Hand-over note after the visit to a distributor of training kits

The customer supplies drone courses at technical colleges and wants a folding brushed micro quadcopter that trainees fly, crash and mend themselves. It would take 100 a year.

It belongs to the 110 mm class, measured diagonally from motor axis to motor axis. Folded, with the blades turned in line, it must drop into a pocket of the course case 65 mm wide, 115 mm long and 40 mm deep. Ready to fly it should weigh no more than 45 g, and it must be able to carry a 4 g camera on top of that.

A lesson needs 0.065 h (3.9 minutes) of brisk flight on one charge. With the camera on and the charge half used, full throttle should still lift one and a half times the weight. Flying is indoors, in dry sports halls up to 25 m long.

The colleges already own 2.4 GHz handsets, chargers for single 3.7 V lithium cells and micro-USB leads for settings. All three must be usable. Cells are charged away from the craft and swapped between flights without tools.

Trainees press the arms against their end positions with a finger, so allow 10 N at the motor. In flight the arms must stay where they are set. In a knock against a wall an arm should give way before it breaks. Motors wear out, and a trainee should be able to change one without taking the frame apart.

Our own shop has printers for filament, resin and powder, a small mill and lathe, a laser cutter, a sheet cutter and an electronics bench. Outside we can call on moulders, casters, sheet-metal and spring makers, board assemblers and the usual hobby and fastener wholesalers.

# The design

**Four propellers in one pocket**

The case pocket and the 110 mm class pull against each other, so I start there. I put the arm pivots at x = ±19.5 mm and y = ±24 mm and let 24 mm arms stand out at 45°. Each motor then sits at 36.5 and 41.0 mm from the centre, which gives a diagonal of 2 × √(36.5² + 41.0²) = 109.7 mm.

An arm as long as half the pivot spacing brings a rear motor to the middle of the craft's side when it folds forward through 132°. I would like to fold the front arms back to the sides too, but both motors would want the same place. Moving the pivots 11 mm further apart makes room for the cups, yet the diagonal grows to 118 mm, and two 55 mm propellers in line with their axes 11 mm apart would strike each other. So the front arms fold forward through 80° and lie side by side before the nose, with 1.3 mm between their cups.

Folded, the cups are 52 mm apart over their outsides. The aerial's tip makes that 58 mm. From the front blade tips to the battery lead at the rear is about 102 mm.

Between the parked rear cups only 31 mm is free. A 24 mm board beside a 20 mm cell needs 44 mm, and end to end they need 65 mm on a frame 60 mm long. They have to be stacked: the board between two plates, the cell on top. The plates also hold each pivot at both ends, and the arm roots serve as the spacers, 9.5 mm tall.

**Lift, heat and charge**

I take a bought 55 mm propeller with an estimated thrust coefficient of 0.135 and power coefficient of 0.076. At 24,000 rpm it lifts 0.135 × 1.2 × 400² × 0.055⁴ = 0.24 N, or 24 g, and needs 1.2 mN m.

A 7 × 20 mm coreless motor wound for 14,000 rpm/V gives 0.68 mN m per ampere, so full throttle takes 1.8 A with its own friction. In hover with the camera, each rotor lifts 11 g at 0.53 mN m and about 0.9 A. The winding bears 1 A for good. A 65 mm propeller of the same shape needs 0.63 mN m for the same lift, 18% more, which leaves the winding nothing in hand, so I stay at 55 mm.

An 8.5 mm motor would run cooler, but by volume it weighs 5.2 g against 3.5 g. Four of them take the craft from 40 g to almost 47 g, over the limit.

Brisk flight draws 12 W, so 0.065 h uses 0.78 Wh. A 200 mAh cell holds 0.74 Wh and fails even when run flat. I choose 260 mAh, which holds 0.96 Wh and measures 32 × 20 × 7 mm. An elastic band passes over it and under the frame, and the cell slides out from under the band.

**Arms that stay, and arms that yield**

A snap latch would hold an arm open firmly, but would pass a knock straight into the plastic. I use friction: an M2 × 16 screw from below, with a wave washer, presses both plates on the root. The nut is set until the arm slips at 30 N mm. That is 25 times a rotor's 1.2 N mm reaction, and a push of 30/24 = 1.25 N at the motor overcomes it. A nylon patch on the screw locks the nut and lets it be set again. I keep liquid thread lock away from the PETG.

The finger load of 10 N at 24 mm makes 240 N mm at the pivot, and the stops must take it.

- Front arms: a sector on a pilot of the bottom plate runs in a groove in the root's foot and stops the arm both ways. Its face bears over 1.5 × 2.3 mm, 3 mm from the axis: 80 N on 3.45 mm² is 23 MPa.
- Rear arms, open: a lip under the top plate meets the beam over 1.6 × 2.1 mm, 4.4 mm from the axis. That is 55 N and about 16 MPa.
- Rear arms, folded: the cup itself lies in a seat in the bottom plate, so the stop sees only the 10 N.

PETG yields at roughly 45 MPa. All four arms carry both kinds of stop face, so one spare fits every corner.

**Holding a motor by its skin**

Only the cup's grip holds a motor against its thrust. The bore is 6.9 mm H9 on a 7 mm can, so it is 0.064 to 0.10 mm tight. Five ribs and a ring at the bottom do the gripping, and a slit toward the beam lets the cup spring. I estimate at least 7 N to pull a motor out, against 0.24 N of thrust; that is to be tested.

The leads rise through the slit, lie in a groove on the beam, drop through a slot before the root and pass round it to a plug on the board. They go round on the side to which the arm folds, so folding slackens them.

**How it is made**

With 100 of each plate and 400 arms a year, moulds would stand idle nearly all the time. Plates cut from carbon-fibre sheet would be stiffer, but the lips, pilots and fences would become separate pieces to glue on. I print plates and arms in PETG: the bottom plate with its pilots up, the top plate and the arms on their top faces. Pivot holes and cup ribs are then drilled in jigs, and the cups are checked with go and no-go pins.

The board is 24 × 33 × 0.8 mm FR4 with four layers, made and populated as one job. It carries controller, gyroscope, 2.4 GHz radio, micro-USB socket and four motor switches. Foam tape holds it between four corner fences. The aerial is a 31 mm quarter-wave wire that goes down through the bottom plate and out to the left, away from board and cell.

Peak current is 4 × 1.8 = 7.2 A, under the 8 A fuse, the 9 A power plug and the cell's 9.1 A. The motor plugs are rated at 3 A.

**Putting it together and mending it**

Pad and board go on the bottom plate. Each arm gets its motor, is set on its pilot and is plugged in. The top plate follows, then screws from below and nuts on top, one pivot at a time. Cell, band and propellers come next. The power plug and socket are mated last, behind the frame, and tucked in between the plates.

To change a motor, I take the cell off, unplug the motor through a window of the top plate, free its leads from the spot of hot glue in the groove, and draw the plug back between the plates and out through slot and slit. The plug's 1.2 × 3.1 mm section passes the 2.4 × 4.6 mm slot. The front plugs lie almost squarely under a window. The rear ones are half under a bar and must be drawn aside with tweezers.

**Against the hand-over note**

- 110 mm class: met, 109.7 mm.
- Pocket 65 × 115 × 40 mm: met, at about 58 × 102 × 33 mm with aerial and battery lead.
- 45 g: missed with guards on. I reckon with 40 g, but with the prints solid, volumes and listed weights add up to about 45 g, which leaves nothing in hand. The guards it needs take it over, so plates and arms must get lighter.
- 4 g camera: lift met by calculation. Before the cell the top plate has only 9 mm free, so a tongue 14 mm wide lengthens this seat to 15 mm and adds 0.14 g. Its 12 mm waist takes a 2.5 mm cable tie, which I pack with the craft. A camera up to 11 mm tall stays below the folded blades, and the cell slides out to the rear. Above the waist, 27 mm ahead of the centre, the camera moves the balance point 4 × 27/44 = 2.5 mm, so the front rotors carry 6% more, at about 0.9 A in hover. At 49 g with the camera that grows to 0.9 × 49/44 = 1.0 A, all that the winding bears for good, so its heat is to be tested.
- 0.065 h of brisk flight: to be tested at full weight with guards on. The 12 W are for 40 g and take 81% of the charge. At 45 g the power grows by (45/40)^1.5 = 1.19 and takes 97%, which leaves 3% for all the guesses in it, and the low-cell cut-off acts before the charge is spent. Plates and arms must get light enough to bring the craft well under 45 g, or to make room for a larger cell within it. Each winding then carries about 1.2 × 45/40 = 1.35 A, above its lasting 1 A, and even at 40 g it is 1.2 A. The motor's maker has to confirm that the winding bears this for 3.9 minutes, or another motor must be chosen; motor life is then to be tested.
- Lift at half charge: met by calculation for the craft as drawn. At 3.2 V each rotor turns at about 22,300 rpm and lifts 21 g; 84/44 is 1.9 times the weight, and even at 49 g with the camera it is 1.7 times. The protection board that the cell still needs will take some of the 3.2 V, and guards may cost lift, so this sum must be done again with both.
- 10 N on an arm: met by calculation, 23 MPa on the worst stop face. A whole hand's force would break the frame.
- Arms stay set in flight: met by calculation, 25 times the rotor's reaction; how long the nut's setting lasts on PETG is to be tested.
- Arms give way in a knock: missed in part. A front arm yields to a blow from the side and a rear arm to one from behind. A head-on blow drives the front arms against their open stops, and a blow from the side does the same to a rear arm. The open stops must yield too, above 10 N but before anything breaks; a sprung stop, with slack in the motor leads for the swing past it, has to be worked out and tested.
- Motor change with the frame shut: to be tested, above all at the rear.
- Cell swap without tools: met. There is no switch, so the plug is the only hard cut, and its socket lies loose on its leads.
- Handsets, chargers, USB: to be tested. I pack a charging lead with a BT2.0 socket for the cell's plug; the customer still has to name the plug that the colleges' chargers need at its other end. The radio needs firmware that matches the handsets, and the customer has to name their make and protocol before I can settle chip and firmware. Range over 25 m is to be tested too.

Three hazards remain, and all must go. The propellers have no guards. They need clip-on ones, taken off for folding; these count toward the 45 g, and flight time and winding current must be worked out again with them. A blocked rotor draws 3.5 A, over its plug's 3 A but too little to open the fuse, so firmware or pilot must stop it. Each motor needs its own cut-off on the board, which passes 1.8 A and opens below 3 A; its delay has to be tested. The cell has no protection board either, and relies on the firmware's low-cell cut-off. It must be bought with one that passes 7.2 A; the room this takes in the pack and the voltage it costs have to be worked out.

To the buyer: none of these changes is in the model that follows yet, nor are the cable tie and the charging lead in its parts list, and release waits for all of them.

design.py (build123d, millimetres) builds the pieces and their assembly, and ends with product, the parts list, where each made piece names the folder of its shop programs. Its other words: bodies: what moves as one, the first standing still; joins: how the copies of a body hold; joints: a tree, each at 0 in the pose drawn; after: joints that move first; holds_by: the pair that keeps a setting, or hand, or load; stops: copies that meet at the end of a range; cables: drawn only; order: each copy with the way it comes from, and how far; show: about six seconds of the product at work; in_place: wound, tied or threaded where it sits; yearly: how many are made in a year; spec: the ratings, loads, sizes and flows of such a product; drives: what moves each axis; tools: tool points with their payload; balances: it walks, flies, swims or balances; tolerances: datums, sizes and fits that matter, by piece.

FILE: design.py
"""A folding brushed micro quadcopter with a printed frame. The rear is -y; it stands on its four screw heads."""

import math

from build123d import *


# Frame
PIVOT_X, PIVOT_Y = 19.5, 24
ARM_LENGTH, ARM_ANGLE = 24, 45
REAR_FOLD, FRONT_FOLD = 132, 80  # the rear arms fold into the seats in the sides, the front arms side by side before the nose
PLATE_T, PLATE_GAP = 1.5, 9.5
PIVOT_HOLE = 2.2  # clearance for M2
LEAD_IN = 0.4  # where a screw, a pilot or the board enters
PILOT_D, PILOT_H, PILOT_PLAY, STOP_R, STOP_GROOVE = 4, 2.7, 0.25, 3.75, 200  # on the bottom plate, inside the arms' roots; the groove in degrees
SIDE_X, LOBE_X, LOBE_Y, LOBE_SIDE_Y, LOBE_END_X, WAIST_Y = 20.6, 25.5, 30.2, 19, 14.5, 14.8
TOP_END_X, TOP_END_Y, TOP_LOBE_R = 9.5, 25.2, 6.6
BOTTOM_END_X, BOTTOM_END_Y, BOTTOM_LOBE_R, BOTTOM_BLEND = 6, 22.7, 8.3, 4
NOTCH_X, NOTCH_R = 14, 4.2
LIP_H, LIP_PLAY = 2.1, 0.3
WINDOW_X, WINDOW_Y, SPINE, TAIL_SPINE = 18, 22, 5, 7.5
WINDOW_FIRST, WINDOW_PITCH, WINDOW_WIDE, WINDOWS = -15.9, 10.1, 6.4, 6  # chevrons, measured along y
RIM, NUT_PAD_R = 2.6, 3.5
CAMERA_W, CAMERA_L, TIE_W, TIE_DEPTH = 14, 5.8, 3, 1  # a tongue before the top plate, with a waist for a 2.5 mm cable tie
SEAT_PLAY, BAND_SLOT = 0.3, 2.7
SLOT_X, SLOT_Y, SLOT_LENGTH, SLOT_WIDE = 12.4, 16.4, 5.2, 3  # the bottom plate's windows
FENCE_H, FENCE_WALL, FENCE_LEG, FENCE_PLAY = 2.1, 1.2, 3.6, 0.25  # round the corners of the board
AERIAL_WAY = 3

# Arm
ROOT_D, CUP_D, CUP_H, CUP_ROUND = 10, 10.2, 11.9, 1.2
BEAM_ROOT, BEAM_TIP, BEAM_H, BEAM_ROUND, BEAM_BLEND = 5.6, 8, 5.1, 1, 6
BED_CHAMFER = 0.5  # the soft top edges lie on the printer's bed and are chamfered
GROOVE_W, GROOVE_H = 2.4, 1.7
NECK_D, SHOULDER = 8.8, 5.3  # the top of the root behind the lip, and the beam's square length under the plate
LEAD_SLOT = 4.6  # through the beam next to the root; a motor's plug passes it
CUP_BORE, CUP_DEPTH, CUP_LEDGE, CUP_OPENING, SLIT_LENGTH = 6.9, 9.3, 0.3, 3.6, 12.5  # grips a 7 mm can
RIBS, FLUTE_D, FLUTE_DEPTH, FLUTE_LENGTH = 5, 4.6, 0.2, 8.3  # ribs in the bore

# Pivot screw ISO 7045 M2 x 16, wave washer DIN 137 M2 and nut ISO 4032 M2
SCREW_D, SCREW_LENGTH, HEAD_D, HEAD_H = 2, 16, 4, 1.6
SCREW_TIP, RECESS_L, RECESS_W, RECESS_DEPTH = 0.24, 2.1, 0.5, 1
WASHER_D, WASHER_BORE, WASHER_H = 5, 2.2, 0.5  # under the head, drawn flat as it is squeezed
NUT_FLATS, NUT_H, NUT_CHAMFER = 4, 1.6, 0.35

# Coreless motor 7 x 20
CAN_D, CAN_H, CAN_WALL, CAN_ROUND = 7, 20, 0.4, 0.7
SHAFT_D, SHAFT_PROUD = 1, 5
TUBE_D, BUSH_D, BUSH_H, BUSH_PLAY, TUBE_FROM = 2.6, 2, 1.8, 0.04, 5.2
MAGNET_D, MAGNET_H = 4.8, 12
WINDING_D, WINDING_BORE, WINDING_FROM, WINDING_H = 5.9, 5.1, 3.6, 15
CAP_H, CAP_FLOOR, COMMUTATOR_D, COMMUTATOR_FROM, SPIDER_FROM, SPIDER_H = 1.4, 0.8, 1.8, 1.6, 4, 0.8
BRUSH_T, BRUSH_H, BRUSH_POST = 0.1, 1.4, 2.2

# Propeller 55 mm
PROP_D, PROP_PITCH, ROOT_ANGLE, CAMBER, STACK = 55, 32, 27, 0.07, 0.47
HUB_D, HUB_H, STEM_D, STEM_H, HUB_GAP, BLADE_Z = 4.3, 8.5, 3, 1.6, 0.6, 4.9
PROP_BORE, PROP_BORE_DEPTH = 0.98, SHAFT_PROUD - HUB_GAP  # grips the 1 mm shaft
BLADE = [(1, 3.4, 0.9), (4, 5.2, 0.8), (8, 6.9, 0.7), (12, 7.7, 0.6), (16, 7.8, 0.6), (20, 7.3, 0.5), (23, 6.3, 0.5), (25.4, 4.8, 0.4), (26.8, 3.1, 0.4), (PROP_D / 2, 0.9, 0.3)]  # radius, chord, thickness

# Cell and band
CELL_W, CELL_L, CELL_H, CELL_ROUND = 20, 32, 7, 2
WRAP_T, WRAP_LIP, WRAP_ROUND = 0.3, 0.8, 1.2
TAPER_L, TAPER_DROP = 4, 1.2
OPENING_X, OPENING_W, OPENING_H, LEAD_X = -1, 16, 4, -7.2
CRIMPS, CRIMP_X, CRIMP_PITCH, CRIMP_W, CRIMP_H, CRIMP_PROUD = 10, 0.8, 1.1, 0.6, 3.2, 0.4
BAND_W, BAND_T, BAND_BITE, BAND_KNEE = 1.3, 0.9, 0.05, 0.15

# Flight board on its pad
BOARD_W, BOARD_L, BOARD_T, BOARD_R, BOARD_Y = 24, 33, 0.8, 1.5, 5
PAD_T, PAD_R, PAD_CLEAR = 1, 1, 2.2
SOCKET_X, SOCKET_Y, MOTOR_PITCH = 9, 8.5, 1.2
SOCKET_W, SOCKET_L, SOCKET_H, SOCKET_BACK, SOCKET_WALL, SOCKET_FLOOR = 4.2, 4.5, 1.4, 2, 0.55, 0.35  # Molex Pico-EZmate 78171-0002
PLUG_H, PLUG_GRIP, KEY_W, KEY_PLAY = 1.2, 0.02, 0.6, 0.2  # Molex Pico-EZmate 78172-0002
POWER_PADS, POWER_HOLE = [(9.6, 18.2), (9.6, 13.6)], 1.1  # plus, minus
AERIAL_PAD, AERIAL_HOLE = (-4.1, -9.7), 0.6

# Power plug and socket, two round pins at 2.0 mm
POWER_X, POWER_Y, POWER_PITCH = -2, -25, 2
POWER_W, POWER_H, POWER_L, POWER_WALL = 7, 4.4, 7, 0.6
POWER_PLUG_L, POWER_PROUD, POWER_FLANGE = 8, 4, 1

# Leads
POWER_LEAD, MOTOR_LEAD, AERIAL_WIRE = 1.6, 0.7, 0.6  # over the insulation of 22, 28 and 30 AWG
LEAD_BEND, POWER_BEND, CELL_LOOP = 2.3, 5, 5.3
REAR_PASS, FRONT_PASS, PASS_LEAN = (62,), (62, 105), 100  # degrees from the beam at which the motor leads pass round the root
PIGTAIL_X, PIGTAIL_Y, PIGTAIL_Z = 13, -9, 8.7
LOOP_X, LOOP_Y = 1, 1.5  # the pigtail's slack loop
AERIAL_LENGTH, AERIAL_Y = 31, -13.5

# Levels
Z_BOTTOM = HEAD_H + WASHER_H
Z_DECK = Z_BOTTOM + PLATE_T
Z_ROOF = Z_DECK + PLATE_GAP
Z_TOP = Z_ROOF + PLATE_T
Z_MOTOR = Z_ROOF - CUP_DEPTH
Z_PROP = Z_MOTOR + CAN_H + HUB_GAP
Z_BOARD = Z_DECK + PAD_T
Z_PARTS = Z_BOARD + BOARD_T

# Corner: side in x, side in y, angle of the blades, angle of the nut
CORNERS = {"rear right": (1, -1, 37, 15), "front right": (1, 1, -56, 40), "front left": (-1, 1, 18, 20), "rear left": (-1, -1, -39, 20)}

LOW = (Align.CENTER, Align.CENTER, Align.MIN)


def polar(radius, angle):
    return radius * math.cos(math.radians(angle)), radius * math.sin(math.radians(angle))


def plate_quarter(end_x, end_y, lobe_r, blend=0):
    """The front right quarter of a plate: a lobe round the pivot, with a bevel to the side and one to the end."""
    with BuildSketch() as quarter:
        Polygon((0, 0), (SIDE_X, 0), (SIDE_X, WAIST_Y), (LOBE_X, LOBE_SIDE_Y), (LOBE_X, LOBE_Y), (LOBE_END_X, LOBE_Y), (end_x, end_y), (0, end_y), align=None)
        fillet(quarter.vertices().sort_by_distance((LOBE_X, LOBE_Y, 0))[0], lobe_r)
        if blend:
            fillet([quarter.vertices().sort_by_distance(at)[0] for at in ((LOBE_END_X, LOBE_Y, 0), (LOBE_X, LOBE_SIDE_Y, 0))], blend)
    return quarter.sketch


def beam_outline():
    with BuildSketch() as beam:
        Polygon((0, -BEAM_ROOT / 2), (ARM_LENGTH, -BEAM_TIP / 2), (ARM_LENGTH, BEAM_TIP / 2), (0, BEAM_ROOT / 2), align=None)
    return beam.sketch


def sector(radius, start, end):
    with BuildSketch() as fan:
        with BuildLine():
            arc = CenterArc((0, 0), radius, start, end - start)
            Polyline(arc @ 1, (0, 0), arc @ 0)
        make_face()
    return fan.sketch


def top_windows():
    """The right half of the chevron windows: slanted bands, kept clear of the rim, the notch and the nuts."""
    with BuildSketch() as windows:
        for k in range(WINDOWS):
            y, spine = WINDOW_FIRST + k * WINDOW_PITCH, SPINE if k else TAIL_SPINE
            Polygon((spine, y - spine), (WINDOW_X, y - WINDOW_X), (WINDOW_X, y - WINDOW_X + WINDOW_WIDE), (spine, y - spine + WINDOW_WIDE), align=None)
        Rectangle(2 * SIDE_X, 2 * WINDOW_Y, mode=Mode.INTERSECT)
        with Locations((NOTCH_X + NOTCH_R, 0)):
            Circle(NOTCH_R + RIM, mode=Mode.SUBTRACT)
        with GridLocations(2 * PIVOT_X, 2 * PIVOT_Y, 2, 2):
            Circle(NUT_PAD_R, mode=Mode.SUBTRACT)
    return windows.sketch


def make_top_plate():
    quarter, beam, windows = plate_quarter(TOP_END_X, TOP_END_Y, TOP_LOBE_R), beam_outline(), top_windows()
    with BuildPart() as plate:
        with BuildSketch():
            add(quarter)
            with Locations((SIDE_X, 0)):  # notch for the band and a folded motor's can
                SlotOverall(2 * (SIDE_X - NOTCH_X), 2 * NOTCH_R, mode=Mode.SUBTRACT)
            mirror(about=Plane.XZ)
            add(windows, mode=Mode.SUBTRACT)
            mirror(about=Plane.YZ)
            with Locations((0, TOP_END_Y - RIM)):  # the tongue lengthens the camera's seat
                Rectangle(CAMERA_W, RIM + CAMERA_L, align=(Align.CENTER, Align.MIN))
            with Locations((0, TOP_END_Y + TIE_W / 2)), GridLocations(CAMERA_W, 0, 2, 1):
                Rectangle(2 * TIE_DEPTH, TIE_W, mode=Mode.SUBTRACT)
        extrude(amount=PLATE_T)
        with BuildSketch():  # a lip under each rear lobe stops the open arm
            add(quarter)
            with Locations((TOP_END_X, TOP_END_Y)):
                Rectangle(LOBE_X, ROOT_D, align=Align.MIN, mode=Mode.INTERSECT)
            with Locations(Location((PIVOT_X, PIVOT_Y), ARM_ANGLE)):
                Circle(NECK_D / 2 + LIP_PLAY, mode=Mode.SUBTRACT)
                add(beam, mode=Mode.SUBTRACT)
                Rectangle(ROOT_D, ROOT_D, align=(Align.MIN, Align.MAX), mode=Mode.SUBTRACT)
            mirror(about=Plane.XZ, mode=Mode.REPLACE)
            mirror(about=Plane.YZ)
        extrude(amount=-LIP_H)
        with Locations(Rot(180, 0, 0)), GridLocations(2 * PIVOT_X, 2 * PIVOT_Y, 2, 2):
            CounterSinkHole(PIVOT_HOLE / 2, PIVOT_HOLE / 2 + LEAD_IN, counter_sink_angle=90)
    return plate.part


def make_bottom_plate():
    quarter = plate_quarter(BOTTOM_END_X, BOTTOM_END_Y, BOTTOM_LOBE_R, BOTTOM_BLEND)
    folded_x = PIVOT_X + polar(ARM_LENGTH, ARM_ANGLE - REAR_FOLD)[0]
    stop = sector(STOP_R, FRONT_FOLD - STOP_GROOVE / 2, STOP_GROOVE / 2)
    bay_w, bay_l, bay_r = BOARD_W + 2 * FENCE_PLAY, BOARD_L + 2 * FENCE_PLAY, BOARD_R + FENCE_PLAY
    with BuildPart() as plate:
        with BuildSketch():
            add(quarter)
            with Locations((folded_x + SEAT_PLAY, 0)):  # seat for a folded cup, with a slot behind it for the band
                Circle(CUP_D / 2 + SEAT_PLAY, mode=Mode.SUBTRACT)
            with Locations((NOTCH_X, 0)):
                RectangleRounded(NOTCH_R, BAND_SLOT, (BAND_SLOT - BAND_W) / 2, align=(Align.MIN, Align.CENTER), mode=Mode.SUBTRACT)
            with Locations((SLOT_X, SLOT_Y)):
                SlotOverall(SLOT_LENGTH, SLOT_WIDE, rotation=90, mode=Mode.SUBTRACT)
            mirror(about=Plane.XZ)
            mirror(about=Plane.YZ)
            with Locations(AERIAL_PAD):
                Circle(AERIAL_WAY / 2, mode=Mode.SUBTRACT)
        extrude(amount=PLATE_T)
        with BuildSketch(Plane.XY.offset(PLATE_T)):  # four corner fences set pad and board square to the frame
            with Locations((0, BOARD_Y)):
                RectangleRounded(bay_w + 2 * FENCE_WALL, bay_l + 2 * FENCE_WALL, bay_r + FENCE_WALL)
                RectangleRounded(bay_w, bay_l, bay_r, mode=Mode.SUBTRACT)
                Rectangle(2 * bay_w, bay_l + 2 * (FENCE_WALL - FENCE_LEG), mode=Mode.SUBTRACT)
                Rectangle(bay_w + 2 * (FENCE_WALL - FENCE_LEG), 2 * bay_l, mode=Mode.SUBTRACT)
        extrude(amount=FENCE_H)
        chamfer(plate.edges().group_by(Axis.Z)[-1], LEAD_IN)
        with BuildSketch(Plane.XY.offset(PLATE_T)):  # a pilot for each arm; the front ones have a sector that stops the arm open and folded
            with GridLocations(2 * PIVOT_X, 2 * PIVOT_Y, 2, 2):
                Circle(PILOT_D / 2)
            with Locations(Location((PIVOT_X, PIVOT_Y), ARM_ANGLE + 180)):
                add(stop)
            mirror(about=Plane.YZ)
        extrude(amount=PILOT_H)
        chamfer(plate.edges().group_by(Axis.Z)[-1], LEAD_IN)
        with Locations(Rot(180, 0, 0)), GridLocations(2 * PIVOT_X, 2 * PIVOT_Y, 2, 2):
            CounterSinkHole(PIVOT_HOLE / 2, PIVOT_HOLE / 2 + LEAD_IN, counter_sink_angle=90)
    return plate.part


def make_arm():
    """The pivot is the origin and the top face z = 0; the beam runs along x."""
    outline, stop_groove = beam_outline(), sector(STOP_R + PILOT_PLAY, 180 - STOP_GROOVE / 2, 180 + STOP_GROOVE / 2)
    with BuildPart() as arm:
        with BuildSketch() as beam:
            add(outline)
            with Locations((ARM_LENGTH, 0)):
                Circle(CUP_D / 2)
            fillet(beam.vertices().filter_by_position(Axis.X, ARM_LENGTH / 2, ARM_LENGTH), BEAM_BLEND)
        extrude(amount=-BEAM_H)
        fillet(arm.edges().group_by(Axis.Z)[0].sort_by(Axis.X)[1:], BEAM_ROUND)
        with Locations((ARM_LENGTH, 0, -CUP_H)):
            Cylinder(CUP_D / 2, CUP_H, align=LOW)
        fillet(arm.edges().group_by(Axis.Z)[0], CUP_ROUND)
        chamfer(arm.faces().sort_by(Axis.Z)[-1].edges(), BED_CHAMFER)
        with BuildSketch():  # a square shoulder meets the lip over its whole depth
            add(outline)
            Rectangle(2 * SHOULDER, ROOT_D, mode=Mode.INTERSECT)
        extrude(amount=-LIP_H)
        root, neck, clear = ROOT_D / 2, NECK_D / 2, LIP_H + LIP_PLAY
        with BuildSketch(Plane.XZ):  # the root, with a neck that leaves room for a stout lip
            Polygon((0, 0), (0, -PLATE_GAP), (root, -PLATE_GAP), (root, neck - root - clear), (neck, -clear), (neck, 0), align=None)
        revolve(axis=Axis.Z)
        bore, opening = CUP_BORE / 2, CUP_OPENING / 2
        with BuildSketch(Plane.XZ):  # the motor's seat: lead-in, bore, ledge and a cone to the opening
            with Locations((ARM_LENGTH, 0)):
                Polygon((0, 0), (0, -CUP_H), (opening, -CUP_H), (opening, opening - bore + CUP_LEDGE - CUP_DEPTH), (bore - CUP_LEDGE, -CUP_DEPTH), (bore, -CUP_DEPTH), (bore, -CUP_LEDGE), (bore + CUP_LEDGE, 0), align=None)
        revolve(axis=Axis((ARM_LENGTH, 0, 0), (0, 0, 1)), mode=Mode.SUBTRACT)
        with BuildSketch():  # flutes leave ribs, and a ring above the ledge, that bite on the can
            with Locations((ARM_LENGTH, 0)), PolarLocations(bore + FLUTE_DEPTH - FLUTE_D / 2, RIBS, start_angle=180):
                Circle(FLUTE_D / 2)
        extrude(amount=-FLUTE_LENGTH, mode=Mode.SUBTRACT)
        with BuildSketch():  # the slit lets the leads up beside the can, and makes the cup a spring; the slot lets them down again before the root
            with Locations((ARM_LENGTH - SLIT_LENGTH / 2, 0)):
                SlotOverall(SLIT_LENGTH, GROOVE_W)
            with Locations((root + LEAD_SLOT / 2, 0)):
                RectangleRounded(LEAD_SLOT, GROOVE_W, GROOVE_W / 4)
        extrude(amount=-CUP_H, mode=Mode.SUBTRACT)
        with BuildSketch():  # the groove joins them, and ends short of the clamped face
            with Locations((root + LEAD_SLOT / 2, 0)):
                Rectangle(ARM_LENGTH - root - LEAD_SLOT / 2, GROOVE_W, align=(Align.MIN, Align.CENTER))
        extrude(amount=-GROOVE_H, mode=Mode.SUBTRACT)
        with BuildSketch(Plane.XY.offset(-PLATE_GAP)):  # room in the foot for the pilot and its stop
            Circle(PILOT_D / 2 + PILOT_PLAY)
            add(stop_groove)
        extrude(amount=PILOT_H + PILOT_PLAY, mode=Mode.SUBTRACT)
        with Locations(Pos(0, 0, PILOT_H + PILOT_PLAY - PLATE_GAP) * Rot(180, 0, 0)):
            CounterSinkHole(PIVOT_HOLE / 2, PIVOT_HOLE / 2 + LEAD_IN, counter_sink_angle=90)
    return arm.part


def make_pivot_screw():
    with BuildPart() as screw:
        Cylinder(HEAD_D / 2, HEAD_H, align=LOW)
        fillet(screw.edges().sort_by(Axis.Z)[-1], HEAD_H / 2)
        with Locations((0, 0, -SCREW_LENGTH)):
            Cylinder(SCREW_D / 2, SCREW_LENGTH, align=LOW)
        chamfer(screw.edges().sort_by(Axis.Z)[0], SCREW_TIP)
        with BuildSketch(Plane.XY.offset(HEAD_H)):  # cross recess
            Rectangle(RECESS_L, RECESS_W)
            Rectangle(RECESS_W, RECESS_L)
        extrude(amount=-RECESS_DEPTH, mode=Mode.SUBTRACT)
    return screw.part


def make_pivot_nut():
    with BuildPart() as nut:
        Cylinder(NUT_FLATS / 2 + NUT_CHAMFER, NUT_H, align=LOW)
        chamfer(nut.edges().filter_by(GeomType.CIRCLE), NUT_CHAMFER)
        with BuildSketch():
            RegularPolygon(NUT_FLATS / 2, 6, major_radius=False)
        extrude(amount=NUT_H, mode=Mode.INTERSECT)
        Hole(SCREW_D / 2)
    return nut.part


def sleeve(outer, inner, start, length):
    with BuildPart() as part:
        with BuildSketch(Plane.XY.offset(start)):
            Circle(outer / 2)
            Circle(inner / 2, mode=Mode.SUBTRACT)
        extrude(amount=length)
    return part.part


def make_wave_washer():
    return sleeve(WASHER_D, WASHER_BORE, 0, WASHER_H)


def make_motor_can():
    """All the motor's parts but the bushes share the can's rear face as z = 0."""
    with BuildPart() as can:
        Cylinder(CAN_D / 2, CAN_H, align=LOW)
        fillet(can.edges().sort_by(Axis.Z)[-1], CAN_ROUND)
        Cylinder(CAN_D / 2 - CAN_WALL, CAN_H - CAN_WALL, align=LOW, mode=Mode.SUBTRACT)
        Hole(TUBE_D / 2)
    return can.part


def make_motor_tube():
    return sleeve(TUBE_D, BUSH_D, TUBE_FROM, CAN_H - TUBE_FROM)


def make_motor_bush():
    return sleeve(BUSH_D, SHAFT_D + BUSH_PLAY, 0, BUSH_H)


def make_motor_magnet():
    return sleeve(MAGNET_D, TUBE_D, TUBE_FROM, MAGNET_H)


def make_motor_cap():
    with BuildPart() as cap:
        Cylinder(CAN_D / 2 - CAN_WALL, CAP_H, align=LOW)
        with Locations((0, 0, CAP_H)):
            Hole(BUSH_D / 2, CAP_H - CAP_FLOOR)
    return cap.part


def make_motor_brush():
    """A leaf on a post, lying on the commutator."""
    with BuildPart() as brush:
        with BuildSketch(Plane.XY.offset(CAP_H)):
            with Locations((BRUSH_POST, COMMUTATOR_D / 2)):
                Rectangle(4 * BRUSH_T, 4 * BRUSH_T)
        extrude(amount=BRUSH_H)
        with BuildSketch(Plane.XY.offset(CAP_H + BRUSH_H)):
            with Locations((BRUSH_POST, COMMUTATOR_D / 2)):
                Rectangle(BRUSH_POST + SHAFT_D, BRUSH_T, align=(Align.MAX, Align.MIN))
        extrude(amount=-BRUSH_H / 2)
    return brush.part


def make_motor_shaft():
    with BuildPart() as shaft:
        with Locations((0, 0, CAP_FLOOR)):
            Cylinder(SHAFT_D / 2, CAN_H + SHAFT_PROUD - CAP_FLOOR, align=LOW)
        chamfer(shaft.edges().filter_by(GeomType.CIRCLE), SHAFT_D / 10)
    return shaft.part


def make_motor_commutator():
    """Three segments on the hub that carries the winding."""
    with BuildPart() as hub:
        with Locations((0, 0, COMMUTATOR_FROM)):
            Cylinder(COMMUTATOR_D / 2, SPIDER_FROM - COMMUTATOR_FROM, align=LOW)
            with PolarLocations(COMMUTATOR_D / 2, 3):
                Box(4 * BRUSH_T, BRUSH_T, SPIDER_FROM - COMMUTATOR_FROM, align=LOW, mode=Mode.SUBTRACT)
        with Locations((0, 0, SPIDER_FROM)):
            Cylinder(WINDING_BORE / 2, SPIDER_H, align=LOW)
        Hole(SHAFT_D / 2)
    return hub.part


def make_motor_winding():
    return sleeve(WINDING_D, WINDING_BORE, WINDING_FROM, WINDING_H)


def blade_section(radius, chord, thick, hand):
    """A cambered section, set at the pitch angle of its radius, with the leading edge high."""
    angle = math.radians(min(ROOT_ANGLE, math.degrees(math.atan(PROP_PITCH / (2 * math.pi * radius)))))

    def point(along, side):
        u = (STACK - along) * chord
        v = 4 * CAMBER * chord * along * (1 - along) + side * thick * (0.15 + 0.9 * math.sqrt(along) * (1 - along)) - CAMBER * chord / 2
        return Vector(radius, hand * (u * math.cos(angle) - v * math.sin(angle)), BLADE_Z + u * math.sin(angle) + v * math.cos(angle))

    upper, lower = ([point(along, side) for along in (0, 0.1, 0.3, 0.55, 0.8, 1)] for side in (1, -1))
    return Face(Wire([Edge.make_spline(upper), Edge.make_line(upper[-1], lower[-1]), Edge.make_spline(lower[::-1]), Edge.make_line(lower[0], upper[0])]))


def propeller(hand):
    """hand: 1 turns anticlockwise seen from above, -1 clockwise."""
    sections = [blade_section(*row, hand) for row in BLADE]
    with BuildPart() as prop:
        blade = loft(sections)
        add(blade, rotation=(0, 0, 180))
        with BuildSketch(Plane.XZ):
            with BuildLine():
                dome = HUB_H - HUB_D / 2
                Polyline((0, HUB_H), (0, 0), (STEM_D / 2, 0), (STEM_D / 2, STEM_H), (HUB_D / 2, STEM_H + 1), (HUB_D / 2, dome))
                RadiusArc((HUB_D / 2, dome), (0, HUB_H), -HUB_D / 2)
            make_face()
        revolve(axis=Axis.Z)
        Cylinder(PROP_BORE / 2, PROP_BORE_DEPTH, align=LOW, mode=Mode.SUBTRACT)
    return prop.part


def make_propeller_cw():
    return propeller(-1)


def make_propeller_ccw():
    return propeller(1)


def pack_body(inset, rear):
    """The pack's form, so far inside its wrap and so far short of its rear end; its top falls toward the leads."""
    with BuildPart() as body:
        with BuildSketch(Plane.XZ.offset(CELL_L / 2 - TAPER_L)) as full:
            with Locations((0, CELL_H / 2)):
                RectangleRounded(CELL_W - 2 * inset, CELL_H - 2 * inset, CELL_ROUND - inset)
        with BuildSketch(Plane.XZ.offset(CELL_L / 2 - rear)):
            drop = TAPER_DROP * (1 - rear / TAPER_L)
            with Locations((0, (CELL_H - drop) / 2)):
                RectangleRounded(CELL_W - 2 * inset, CELL_H - drop - 2 * inset, CELL_ROUND - inset)
        loft(ruled=True)
        extrude(full.sketch, amount=CELL_L - TAPER_L - inset, dir=(0, 1, 0))
        fillet(body.faces().filter_by(Axis.Y).edges(), WRAP_ROUND - inset)
    return body.part


def make_battery_cell():
    body = pack_body(WRAP_T, WRAP_LIP)
    with BuildPart() as cell:
        add(body)
        with BuildSketch(Plane.XZ.offset(CELL_L / 2 - WRAP_LIP)):  # ribs of the sealed end
            with Locations((CRIMP_X, (CELL_H - TAPER_DROP) / 2)), GridLocations(CRIMP_PITCH, 0, CRIMPS, 1):
                SlotOverall(CRIMP_H, CRIMP_W, rotation=90)
        extrude(amount=CRIMP_PROUD)
    return cell.part


def make_battery_wrap():
    """Shrink sleeve, open at the rear where the leads leave."""
    outer, inner = pack_body(0, 0), pack_body(WRAP_T, WRAP_LIP)
    with BuildPart() as wrap:
        add(outer)
        add(inner, mode=Mode.SUBTRACT)
        with BuildSketch(Plane.XZ.offset(CELL_L / 2)):
            with Locations((OPENING_X, (CELL_H - TAPER_DROP) / 2)):
                RectangleRounded(OPENING_W, OPENING_H, WRAP_ROUND)
        extrude(amount=-WRAP_LIP, mode=Mode.SUBTRACT)
    return wrap.part


def band_outline(grow):
    """What the band lies on, grown by that much: the cell's shoulders, the top plate's notches and the bottom plate's slots."""
    radius, centre = CELL_ROUND - BAND_BITE + grow, Vector(CELL_W / 2 - CELL_ROUND, Z_TOP + CELL_H - CELL_ROUND)
    knee, small = Vector(NOTCH_X - BAND_BITE, Z_TOP + BAND_BITE - BAND_KNEE), BAND_KNEE + grow
    heel = Vector(knee.X, Z_BOTTOM - BAND_BITE + BAND_KNEE)
    span = centre - knee
    lean = math.degrees(math.atan2(span.Y, span.X) - math.acos((small - radius) / span.length))
    with BuildSketch() as outline:
        with BuildLine():
            shoulder, over, under = CenterArc(centre, radius, lean, 90 - lean), CenterArc(knee, small, 0, lean), CenterArc(heel, small, -90, 90)
            Line(over @ 1, shoulder @ 0)
            Line(under @ 1, over @ 0)
            Polyline(shoulder @ 1, (0, centre.Y + radius), (0, heel.Y - small), under @ 0)
        make_face()
        mirror(about=Plane.YZ)
    return outline.sketch


def make_battery_band():
    """As stretched: over the cell, down through the notches of both plates and under the frame."""
    outer, inner = band_outline(BAND_T), band_outline(0)
    with BuildPart() as band:
        with BuildSketch(Plane.XZ):
            add(outer)
            add(inner, mode=Mode.SUBTRACT)
        extrude(amount=BAND_W / 2, both=True)
        fillet(band.faces().filter_by(Axis.Y).edges().filter_by(lambda e: outer.faces()[0].outer_wire().distance_to((e.center().X, e.center().Z, 0)) < 0.01), BAND_T / 2)
    return band.part


def make_flight_board():
    with BuildPart() as board:
        with BuildSketch():
            RectangleRounded(BOARD_W, BOARD_L, BOARD_R)
            with Locations((0, -BOARD_Y)):
                with Locations(*POWER_PADS):
                    Circle(POWER_HOLE / 2, mode=Mode.SUBTRACT)
                with Locations(AERIAL_PAD):
                    Circle(AERIAL_HOLE / 2, mode=Mode.SUBTRACT)
        extrude(amount=BOARD_T)
    return board.part


def make_board_pad():
    """Foam tape under the whole board, cut back from the solder joints of pigtail and aerial"""
    with BuildPart() as pad:
        with BuildSketch() as outline:
            with Locations((0, BOARD_Y)):
                Rectangle(BOARD_W, BOARD_L)
            fillet(outline.vertices(), BOARD_R)
            with Locations(Vector(POWER_PADS[1]) - (PAD_CLEAR, PAD_CLEAR)):
                RectangleRounded(BOARD_W, BOARD_L, PAD_R, align=Align.MIN, mode=Mode.SUBTRACT)
            with Locations(Vector(AERIAL_PAD) + (0, PAD_CLEAR)):
                RectangleRounded(2 * PAD_CLEAR, BOARD_L, PAD_R, align=(Align.CENTER, Align.MAX), mode=Mode.SUBTRACT)
        extrude(amount=PAD_T)
    return pad.part


def plug_outline(grow):
    """A motor plug from above, with the keyway in its nose."""
    with BuildSketch() as outline:
        with Locations((SOCKET_L / 2 - SOCKET_BACK, 0)):
            Rectangle(SOCKET_L - 2 * SOCKET_WALL + grow, SOCKET_W - 2 * SOCKET_WALL + grow)
        with Locations((SOCKET_WALL - SOCKET_BACK, 0)):
            Rectangle(2 * KEY_W, KEY_W, mode=Mode.SUBTRACT)
    return outline.sketch


def make_motor_socket():
    """Surface-mounted, with its origin on the board. The plug is pressed in from above, and its leads leave toward +x."""
    pocket = plug_outline(0)
    with BuildPart() as socket:
        with Locations((SOCKET_L / 2 - SOCKET_BACK, 0, 0)):
            Box(SOCKET_L, SOCKET_W, SOCKET_H, align=LOW)
        with BuildSketch(Plane.XY.offset(SOCKET_FLOOR)):
            add(pocket)
            with Locations((SOCKET_L - SOCKET_BACK, 0)), GridLocations(0, MOTOR_PITCH, 1, 2):  # notches for the leads
                Rectangle(3 * SOCKET_WALL, MOTOR_LEAD + KEY_PLAY / 2)
        extrude(amount=SOCKET_H, mode=Mode.SUBTRACT)
    return socket.part


def make_motor_plug():
    """In its socket's coordinates."""
    outline = plug_outline(PLUG_GRIP)
    with BuildPart() as plug:
        with BuildSketch(Plane.XY.offset(SOCKET_FLOOR)):
            add(outline)
        extrude(amount=PLUG_H)
    return plug.part


def make_power_socket():
    """Origin at the foot of its mouth, which faces -y."""
    with BuildPart() as socket:
        Box(POWER_W, POWER_L, POWER_H, align=(Align.CENTER, Align.MIN, Align.MIN))
        with BuildSketch(Plane.XZ):
            with Locations((0, POWER_H / 2)):
                Rectangle(POWER_W - 2 * POWER_WALL, POWER_H - 2 * POWER_WALL)
            with Locations((0, POWER_H)):  # keyway
                Rectangle(POWER_PITCH, 3 * POWER_WALL)
        extrude(amount=POWER_PROUD - POWER_PLUG_L, mode=Mode.SUBTRACT)
    return socket.part


def make_power_plug():
    """In its socket's coordinates."""
    with BuildPart() as plug:
        with BuildSketch(Plane.XZ.offset(POWER_PROUD)):
            with Locations((0, POWER_H / 2)):
                Rectangle(POWER_W - 2 * POWER_WALL + PLUG_GRIP, POWER_H - 2 * POWER_WALL + PLUG_GRIP)
            with Locations((0, POWER_H - POWER_WALL)):  # key
                Rectangle(POWER_PITCH - KEY_PLAY, 2 * POWER_WALL)
        extrude(amount=-POWER_PLUG_L)
        with BuildSketch(Plane.XZ.offset(POWER_PROUD)):  # grip
            with Locations((0, POWER_H / 2)):
                Rectangle(POWER_W, POWER_H - 2 * POWER_WALL + PLUG_GRIP)
        extrude(amount=-POWER_FLANGE)
    return plug.part


def arm_place(corner):
    sx, sy = CORNERS[corner][:2]
    reach_x, reach_y = polar(1, ARM_ANGLE)
    return Location((sx * PIVOT_X, sy * PIVOT_Y, Z_ROOF), math.degrees(math.atan2(sy * reach_y, sx * reach_x)))


def motor_place(corner):
    return arm_place(corner) * Pos(ARM_LENGTH, 0, -CUP_DEPTH)


def prop_place(corner):
    at = motor_place(corner).position
    return Location((at.X, at.Y, Z_PROP), CORNERS[corner][2])


def socket_place(corner):
    sx, sy = CORNERS[corner][:2]
    return Location((sx * SOCKET_X, sy * SOCKET_Y, Z_PARTS), 90 - 90 * sx)


def fold(corner):
    return FRONT_FOLD if CORNERS[corner][1] > 0 else REAR_FOLD


def clockwise(corner):
    return CORNERS[corner][0] != CORNERS[corner][1]

if __name__ == "__main__":
    arm, screw, washer, nut = make_arm(), make_pivot_screw(), make_wave_washer(), make_pivot_nut()
    can, bush, magnet, cap, brush = make_motor_can(), make_motor_bush(), make_motor_magnet(), make_motor_cap(), make_motor_brush()
    shaft, winding, prop_cw, prop_ccw = make_motor_shaft(), make_motor_winding(), make_propeller_cw(), make_propeller_ccw()
    tube, commutator, socket, plug = make_motor_tube(), make_motor_commutator(), make_motor_socket(), make_motor_plug()
    power = Pos(POWER_X, POWER_Y + POWER_PROUD, Z_DECK)
    assembly = Compound(children=[
        Pos(0, 0, Z_BOTTOM) * make_bottom_plate(),  # Bottom plate-1
        Pos(0, 0, Z_ROOF) * make_top_plate(),  # Top plate-1
        *[arm_place(c) * arm for c in CORNERS],  # Arm
        *[Pos(sx * PIVOT_X, sy * PIVOT_Y, HEAD_H) * Rot(180, 0, 0) * screw for sx, sy, *_ in CORNERS.values()],  # Pivot screw
        *[Pos(sx * PIVOT_X, sy * PIVOT_Y, HEAD_H) * washer for sx, sy, *_ in CORNERS.values()],  # Wave washer
        *[Location((sx * PIVOT_X, sy * PIVOT_Y, Z_TOP), turn) * nut for sx, sy, _, turn in CORNERS.values()],  # Pivot nut, thread lock
        *[motor_place(c) * can for c in CORNERS],  # Motor can
        *[motor_place(c) * Pos(0, 0, z) * bush for c in CORNERS for z in (TUBE_FROM, CAN_H - BUSH_H)],  # Motor bush
        *[motor_place(c) * tube for c in CORNERS],  # Motor bearing tube
        *[motor_place(c) * magnet for c in CORNERS],  # Motor magnet
        *[motor_place(c) * cap for c in CORNERS],  # Motor cap
        *[motor_place(c) * Rot(0, 0, turn) * brush for c in CORNERS for turn in (0, 180)],  # Motor brush
        *[motor_place(c) * shaft for c in CORNERS],  # Motor shaft
        *[motor_place(c) * commutator for c in CORNERS],  # Motor commutator
        *[motor_place(c) * winding for c in CORNERS],  # Motor winding
        *[prop_place(c) * prop_cw for c in CORNERS if clockwise(c)],  # Propeller CW
        *[prop_place(c) * prop_ccw for c in CORNERS if not clockwise(c)],  # Propeller CCW
        Pos(0, 0, Z_DECK) * make_board_pad(),  # Board pad-1
        Pos(0, BOARD_Y, Z_BOARD) * make_flight_board(),  # Flight board-1
        *[socket_place(c) * socket for c in CORNERS],  # Motor socket
        *[socket_place(c) * plug for c in CORNERS],  # Motor plug
        power * make_power_socket(),  # Power socket-1
        power * make_power_plug(),  # Power plug-1
        Pos(0, 0, Z_TOP) * make_battery_wrap(),  # Battery-1
        Pos(0, 0, Z_TOP) * make_battery_cell(),  # Battery pouch-1
        Location() * make_battery_band(),  # Battery band-1
    ])


def xyz(place, *point):
    return [round(v, 3) for v in (place * Pos(*point)).position]


def way(place, *direction):
    return [round(v, 3) for v in Vector(*direction).rotate(Axis.Z, place.orientation.Z).normalized()]


def motor_lead(corner, side):
    """One lead of a motor: out of the cap, up the slit, along the groove, down the slot and under the beam round the root to its plug.
    It passes on the side to which the arm folds, so that it is longest open and slackens in folding."""
    sx, sy = CORNERS[corner][:2]
    arm, bend, apart = arm_place(corner), LEAD_BEND, MOTOR_LEAD * 0.57
    y, level, rise, fall = -sx * sy * side * apart, MOTOR_LEAD - GROOVE_H, ARM_LENGTH - (CAN_D + CUP_D) / 4, (ROOT_D + LEAD_SLOT) / 2
    under, wrap = sx * y - BEAM_H - 2.1 * MOTOR_LEAD, ROOT_D / 2 + 2 * MOTOR_LEAD
    on_arm = [((rise + 2 * bend, y, -CUP_DEPTH), (0, 0, -1)), ((rise + bend, y, -CUP_DEPTH - bend), (-1, 0, 0)), ((rise, y, -CUP_DEPTH), (0, 0, 1)),
              ((rise, y, level - bend), (0, 0, 1)), ((rise - bend, y, level), (-1, 0, 0)), ((fall + bend, y, level), (-1, 0, 0)), ((fall, y, level - bend), (0, 0, -1)),
              ((fall, y, under + bend), (0, 0, -1)), (Vector(fall, y, under) + polar(bend, sx * PASS_LEAN), (*polar(1, sx * PASS_LEAN), 0)),
              *[((*polar(wrap, sx * angle), under), (*polar(1, sx * (angle + PASS_LEAN)), 0)) for angle in (FRONT_PASS if sy > 0 else REAR_PASS)]]
    end, pin, height = SOCKET_X + SOCKET_L - SOCKET_BACK, SOCKET_Y - side * MOTOR_PITCH / 2, Z_PARTS + SOCKET_FLOOR + PLUG_H / 2
    reach = bend + MOTOR_PITCH / 2 * (1 + side)
    on_frame = [["frame", [sx * (end + reach), sy * (pin + reach), height], [0, -sy, 0]]] if sy > 0 else []
    colour = {(True, 1): BLUE, (True, -1): RED, (False, 1): WHITE, (False, -1): BLACK}[clockwise(corner), side]
    return {"d": MOTOR_LEAD, "finish": colour, "through": [
        *[[f"arm {corner}", xyz(arm, *p), way(arm, *d)] for p, d in on_arm], *on_frame, *[["frame", [sx * x, sy * pin, height], [-sx, 0, 0]] for x in (end, end - SOCKET_WALL)]]}


def cell_lead(side, colour):
    """From the cell's rear left corner, over the top plate's edge and back into the plug."""
    x, z = POWER_X - side * POWER_PITCH / 2, Z_DECK + POWER_H / 2
    return {"d": POWER_LEAD, "finish": colour, "through": [
        ["frame", [LEAD_X - side * POWER_LEAD * 0.56, WRAP_LIP - CELL_L / 2, Z_TOP + (CELL_H - TAPER_DROP) / 2], [0.25, -1, 0]],
        ["frame", [x, POWER_Y, z + 2 * CELL_LOOP], [0.45, -1, -0.05]],
        ["frame", [x + 1, POWER_Y - CELL_LOOP, z + CELL_LOOP], [0, 0, -1]],
        ["frame", [x, POWER_Y, z], [0, 1, 0]]]}


def pigtail(side, pad, colour):
    """From the power socket up over the board, in a slack S with plus lying on minus, and along the right side to its pad."""
    bend, back, above = POWER_BEND, POWER_Y + POWER_PROUD + POWER_L, (1 + side) * POWER_LEAD * 0.55
    x, z, high = POWER_X - side * POWER_PITCH / 2, Z_DECK + POWER_H / 2, PIGTAIL_Z + above
    (run, drop), last = polar(bend, -45), bend + above * 0.75
    aside, before = polar(last, -77)
    return {"d": POWER_LEAD, "finish": colour, "through": [
        ["frame", [x, back, z], [0, 1, 0]],
        ["frame", [x, back + run, z + bend + drop], [0, 1, 1]],
        ["frame", [x, back + 2 * run, PIGTAIL_Z + above / 2], [0, 1, above / 4]],
        ["frame", [LOOP_X - bend, LOOP_Y, high], [0, 1, 0]],
        ["frame", [LOOP_X, LOOP_Y + bend, high], [1, 0, 0]],
        ["frame", [LOOP_X + bend, LOOP_Y, high], [0, -1, 0]],
        ["frame", [PIGTAIL_X - 2 * bend, PIGTAIL_Y, high], [0, -1, 0]],
        ["frame", [PIGTAIL_X - bend, PIGTAIL_Y - bend, high], [1, 0, 0]],
        ["frame", [PIGTAIL_X, PIGTAIL_Y, high], [0, 1, 0]],
        ["frame", [PIGTAIL_X, above - POWER_LEAD, high], [0, 1, above / 12]],
        ["frame", [pad[0] + aside, pad[1] + before, Z_PARTS + last], [-aside, -before, 0]],
        ["frame", [*pad, Z_PARTS], [0, 0, -1]]]}


def aerial():
    """Down from its pad through the bottom plate, then under it and out to the left, away from board and cell."""
    (x, y), bend, low = AERIAL_PAD, LEAD_BEND, Z_BOTTOM - AERIAL_WIRE
    out = Vector(x, y) + polar(bend, 225)
    turned = Vector(x - 4 * bend, AERIAL_Y)
    straight = AERIAL_LENGTH - (Z_BOARD - low - bend) - bend * math.pi / 2 - (turned - out).length
    return {"d": AERIAL_WIRE, "finish": WHITE, "through": [
        ["frame", [x, y, Z_BOARD], [0, 0, -1]],
        ["frame", [x, y, low + bend], [0, 0, -1]],
        ["frame", [out.X, out.Y, low], [-1, -1, 0]],
        ["frame", [turned.X, turned.Y, low], [-1, 0, 0]],
        ["frame", [turned.X - straight, turned.Y, low], [-1, 0, 0]]]}


RED, BLACK, BLUE, WHITE = "#d02828 plastic", "#181818 plastic", "#5a70d8 plastic", "#ececec plastic"
MOTOR = "coreless brushed motor 7 x 20, 3.7 V 6 W, 14000 rpm/V, 1 ohm, in a set of two clockwise and two anticlockwise"
BATTERY = "LiPo battery 1S 3.7 V 0.26 Ah 35C (70C burst), 32 x 20 x 7"
NUMBER = {corner: k + 1 for k, corner in enumerate(CORNERS)}
PROP = {corner: f"Propeller {'CW' if clockwise(corner) else 'CCW'}-{(k + 1) // 2}" for corner, k in NUMBER.items()}
STATOR = {c: [f"Motor can-{k}", f"Motor bearing tube-{k}", f"Motor magnet-{k}", f"Motor cap-{k}", *(f"Motor {part}-{2 * k - j}" for part in ("bush", "brush") for j in (1, 0))] for c, k in NUMBER.items()}
ROTOR = {c: [f"Motor shaft-{k}", f"Motor commutator-{k}", f"Motor winding-{k}"] for c, k in NUMBER.items()}
UP, DOWN = [0, 0, 1], [0, 0, -1]


def each(piece):
    return [f"{piece}-{k}" for k in NUMBER.values()]


def stow(end, share):
    """Joint values that fold the arms at one end (1 front, -1 rear) through that share of their range, with the blades lying along the craft."""
    values = {}
    for corner, (sx, sy, drawn, _) in CORNERS.items():
        if sy == end:
            values[f"fold {corner}"] = share * fold(corner)
            values[f"rotor {corner}"] = (math.copysign(90, drawn) - drawn - sx * share * fold(corner)) * (-1 if clockwise(corner) else 1)
    return values


product = {
    "name": "Folding brushed micro quadcopter",
    "yearly": 100,
    "pieces": {
        "Bottom plate": {"folder": "bottom_plate", "material": "PETG", "finish": "#303234 plastic"},
        "Top plate": {"folder": "top_plate", "material": "PETG", "finish": "#303234 plastic"},
        "Arm": {"folder": "arm", "material": "PETG", "finish": "#ee2418 plastic"},
        "Flight board": {"folder": "flight_board", "material": "FR4", "finish": "green plastic"},
        "Board pad": {"folder": "board_pad", "material": "foam", "finish": "black foam"},
        "Pivot screw": {"bought": "ISO7045 M2x16"},  # with a nylon patch to DIN 267-28 where the nut sits
        "Wave washer": {"bought": "DIN137 M2"},
        "Pivot nut, thread lock": {"bought": "ISO4032 M2"},
        "Motor can": {"bought": MOTOR, "material": "steel", "finish": "chrome", "grams": 1.25},
        "Motor bearing tube": {"bought": MOTOR, "material": "brass", "finish": "brass", "grams": 0.25},
        "Motor bush": {"bought": MOTOR, "material": "sintered bronze", "finish": "bronze", "grams": 0.03},
        "Motor magnet": {"bought": MOTOR, "material": "neodymium magnet", "finish": "nickel", "grams": 1.1},
        "Motor cap": {"bought": MOTOR, "material": "PA6", "finish": "black plastic", "grams": 0.06},
        "Motor brush": {"bought": MOTOR, "material": "phosphor bronze", "finish": "silver", "grams": 0.004},
        "Motor shaft": {"bought": MOTOR, "material": "steel", "finish": "steel", "grams": 0.15},
        "Motor commutator": {"bought": MOTOR, "material": "PA6", "finish": "silver", "grams": 0.04},  # silver segments on a nylon hub
        "Motor winding": {"bought": MOTOR, "material": "copper", "finish": "copper", "grams": 0.6},
        "Propeller CW": {"bought": "propeller 55 mm, two blades, clockwise, push-on for a 1 mm shaft", "material": "PP", "finish": "#14161a plastic", "grams": 0.35},
        "Propeller CCW": {"bought": "propeller 55 mm, two blades, anticlockwise, push-on for a 1 mm shaft", "material": "PP", "finish": "#14161a plastic", "grams": 0.35},
        "Motor socket": {"bought": "socket Molex Pico-EZmate 78171-0002, 2 pins at 1.2 mm, 3 A", "material": "LCP", "finish": "white plastic", "grams": 0.04},
        "Motor plug": {"bought": "plug Molex Pico-EZmate 78172-0002, 2 pins at 1.2 mm, 3 A on 28 AWG", "material": "PA6", "finish": "white plastic", "grams": 0.03},
        "Power socket": {"bought": "in-line battery socket of the BT2.0 type on a 22 AWG pigtail, 2 round pins, 9 A (15 A burst)", "material": "PA6", "finish": "white plastic", "grams": 0.3},
        "Power plug": {"bought": "battery plug of the BT2.0 type, 2 round pins, 9 A (15 A burst)", "material": "PA6", "finish": "white plastic", "grams": 0.2},
        "Battery": {"bought": BATTERY, "material": "PVC", "finish": "#35308c plastic", "grams": 0.7},
        "Battery pouch": {"bought": BATTERY, "material": "aluminium laminate", "finish": "aluminium", "grams": 7.3},
        "Battery band": {"bought": "elastic band, 20 mm across unstretched, 1.3 x 0.9", "material": "rubber", "finish": "black rubber", "grams": 0.1},
    },
    # Only the cup's grip holds a motor against its own thrust: the bore is held close, and tried with go and no-go pins.
    "tolerances": {"Arm": {"features": [{"at": [ARM_LENGTH, 0, -CUP_DEPTH / 2], "d": CUP_BORE, "size": "H9"}]}},
    "bodies": {
        "frame": ["Bottom plate-1"],
        **{f"arm {c}": [f"Arm-{k}", *STATOR[c]] for c, k in NUMBER.items()},
        **{f"rotor {c}": [*ROTOR[c], PROP[c]] for c in CORNERS},
    },
    "joins": [
        # The ribs are 0.06 to 0.1 tight on the can. The slit cup springs open, which keeps its strain near 1%.
        *[[f"Motor can-{k}", f"Arm-{k}", "press"] for k in NUMBER.values()],
        *[[PROP[c], f"Motor shaft-{k}", "press"] for c, k in NUMBER.items()],
        # The pad is double-sided tape, and this glue is its own adhesive
        ["Board pad-1", "Bottom plate-1", "glue"], ["Flight board-1", "Board pad-1", "glue"],
        # The power socket is only tucked in; the stiff leads at both ends keep the half-gram pair there. The pigtail has 45 mm of slack:
        # plug and socket swing out behind the frame on the cell's lead, and are parted with two hands.
        ["Power socket-1", "Bottom plate-1", "rests"],
        *[[socket, "Flight board-1", "solder"] for socket in each("Motor socket")],
        # Plugs hold by their contacts and a friction catch, and pull out by hand
        *[[plug, socket, "press"] for plug, socket in zip(each("Motor plug"), each("Motor socket"))],
        ["Power plug-1", "Power socket-1", "press"],
        # The band is an endless elastic, stretched by two fifths, with no knot; the cell slides out from under it
        ["Battery band-1", "Battery-1", "tie"], ["Battery band-1", "Bottom plate-1", "tie"],
    ],
    "joints": [
        # With the blades turned along the craft, all four arms fold forward at once: the craft is then 52 mm wide, with 1.3 mm between the front cups.
        *[{"name": f"fold {c}", "type": "hinge", "on": "frame", "moves": f"arm {c}", "at": xyz(arm_place(c), 0, 0, -PLATE_GAP / 2), "axis": [0, 0, CORNERS[c][0]],
           "range": [0, fold(c)], "after": {name: at for name, at in stow(CORNERS[c][1], 0).items() if name.startswith("rotor")}, "holds_by": ["Top plate-1", f"Arm-{k}"]} for c, k in NUMBER.items()],
        *[{"name": f"rotor {c}", "type": "hinge", "on": f"arm {c}", "moves": f"rotor {c}", "at": xyz(motor_place(c), 0, 0, CAN_H), "axis": DOWN if clockwise(c) else UP} for c in CORNERS],
    ],
    "stops": [{"joint": f"fold {c}", "at": at, "between": [f"Arm-{k}", plate]} for c, k in NUMBER.items()
              for at, plate in ((0, "Bottom plate-1" if CORNERS[c][1] > 0 else "Top plate-1"), (fold(c), "Bottom plate-1"))],
    # The motor gives 0.68 N mm an ampere, and bears 1 A for good. The propeller (thrust coefficient 0.135, power coefficient 0.076) takes 0.5 N mm and 0.8 A
    # to hover at 15,000 rpm. At full throttle on a full cell, which sags to 3.6 V, it takes 1.2 N mm and 1.8 A at 24,000 rpm, and lifts 24 g.
    "drives": [{"joint": f"rotor {c}", "by": [f"Motor can-{k}", f"Motor shaft-{k}"], "rated": 0.0006, "peak": 0.0012, "speed": 24000 * 360 / 60} for c, k in NUMBER.items()],
    "tools": [{"on": "Top plate-1", "at": [0, TOP_END_Y + TIE_W / 2, Z_TOP], "payload_kg": 0.004}],  # a small camera at most; none is fitted
    "balances": True,
    # VBAT: the cell, 3.7 V (4.2 V full; 9.1 A lasting), 2 A in hover, 3.3 A in brisk flight and 7.2 A at peak, by its 22 AWG lead, the 9 A power plug and the 22 AWG pigtail
    # to J5 and the 8 A fuse F1, which guards them against a short circuit. A bead of glue at J5 grips the pigtail. Pulling the plug is the hard stop.
    # +2V8: regulator U4 from VBAT or USB, 40 mA, for controller U1, gyroscope and accelerometer U2 and radio U3, all on the board.
    # Motors 1 to 4 (rear right, front right, front left, rear left), 1.8 A each at peak: 5.7 A MOSFETs Q1 to Q4, 3 A sockets J1 to J4, two 28 AWG leads along each arm.
    # Plus is pin 1 of every socket: red on the clockwise motors 1 and 3, white on the anticlockwise 2 and 4. A spot of hot glue keeps each pair in its groove
    # A motor is changed with the frame shut: its plug is lifted through a window of the top plate, and follows the motor out through the arm's slot and slit.
    # USB carries settings and firmware only; the cell is charged off the craft. Aerial: a quarter wave of wire on J7, with a spot of glue at the plate's edge. There are no brakes, encoders or fans.
    # As on other craft of this kind, the cell has no protection chip and no current is measured. The flight firmware, an open one built for this board's pins, stops the motors
    # on a low cell (divider R9, R10), a lost radio, and a crash or blocked rotor (3.5 A), which the gyroscope shows; it is no part of these files.
    "cables": [
        cell_lead(1, RED), cell_lead(-1, BLACK),
        pigtail(1, POWER_PADS[0], RED), pigtail(-1, POWER_PADS[1], BLACK),
        *[motor_lead(c, side) for c in CORNERS for side in (1, -1)],
        aerial(),
    ],
    "order": [
        {"put": ["Bottom plate-1"]},  # in a nest that is open under the pivots
        {"put": ["Board pad-1"], "from": UP, "travel": 20},
        {"group": "board", "steps": [{"put": ["Flight board-1"]}, {"put": each("Motor socket"), "from": UP, "travel": 10}]},
        {"put": ["@board"], "from": UP, "travel": 20},
        *[step for c, k in NUMBER.items() for step in (
            {"group": f"arm {c}", "steps": [{"put": [f"Arm-{k}"]}, {"put": [*STATOR[c], *ROTOR[c]], "from": UP, "travel": 15}]},
            {"put": [f"@arm {c}"], "from": UP, "travel": 20},
            {"put": [f"Motor plug-{k}"], "from": UP, "travel": 12})],
        {"put": ["Top plate-1"], "from": UP, "travel": 25},
        # Each screw rises on its driver, with the washer lying on its head, and gets its nut before the driver lets go.
        *[step for c, k in NUMBER.items() for step in (
            {"group": f"pivot {c}", "steps": [{"put": [f"Pivot screw-{k}"]}, {"put": [f"Wave washer-{k}"], "from": UP, "travel": 20}]},
            {"put": [f"@pivot {c}"], "from": DOWN, "travel": 20},
            {"put": [f"Pivot nut, thread lock-{k}"], "from": UP, "travel": 10})],
        {"put": ["Battery-1", "Battery pouch-1"], "from": UP, "travel": 20},
        {"put": ["Battery band-1"], "in_place": "opened"},  # stretched over one end of the frame
        {"put": list(PROP.values()), "from": UP, "travel": 10},
        # The socket hangs on the board's pigtail and the plug on the cell's lead: they are mated behind the frame, and tucked in.
        {"group": "power", "steps": [{"put": ["Power socket-1"]}, {"put": ["Power plug-1"], "from": [0, -1, 0], "travel": 10}]},
        {"put": ["@power"], "from": [0, -1, 0], "travel": 25},
    ],
    "show": [
        {"move": {**stow(-1, 0), **stow(1, 0)}, "seconds": 0.4},
        {"move": stow(1, 1), "seconds": 0.6},
        {"move": stow(-1, 1), "seconds": 0.8},
        {"move": stow(-1, 1), "seconds": 0.6},
        {"move": stow(-1, 0), "seconds": 0.7},
        {"move": stow(1, 0), "seconds": 0.6},
        {"light": True, "seconds": 0.2},
        {"move": {f"rotor {c}": 8 * 360 for c in CORNERS}, "seconds": 2.6, "steady": True},
    ],
    "spec": {"grams": 40, "volts": 3.7, "watts": 12, "run_hours": 0.065,
             "loads": [{"joint": f"fold {c}", "newtons": 10} for c in CORNERS]},  # a finger that presses an arm against its stops
}
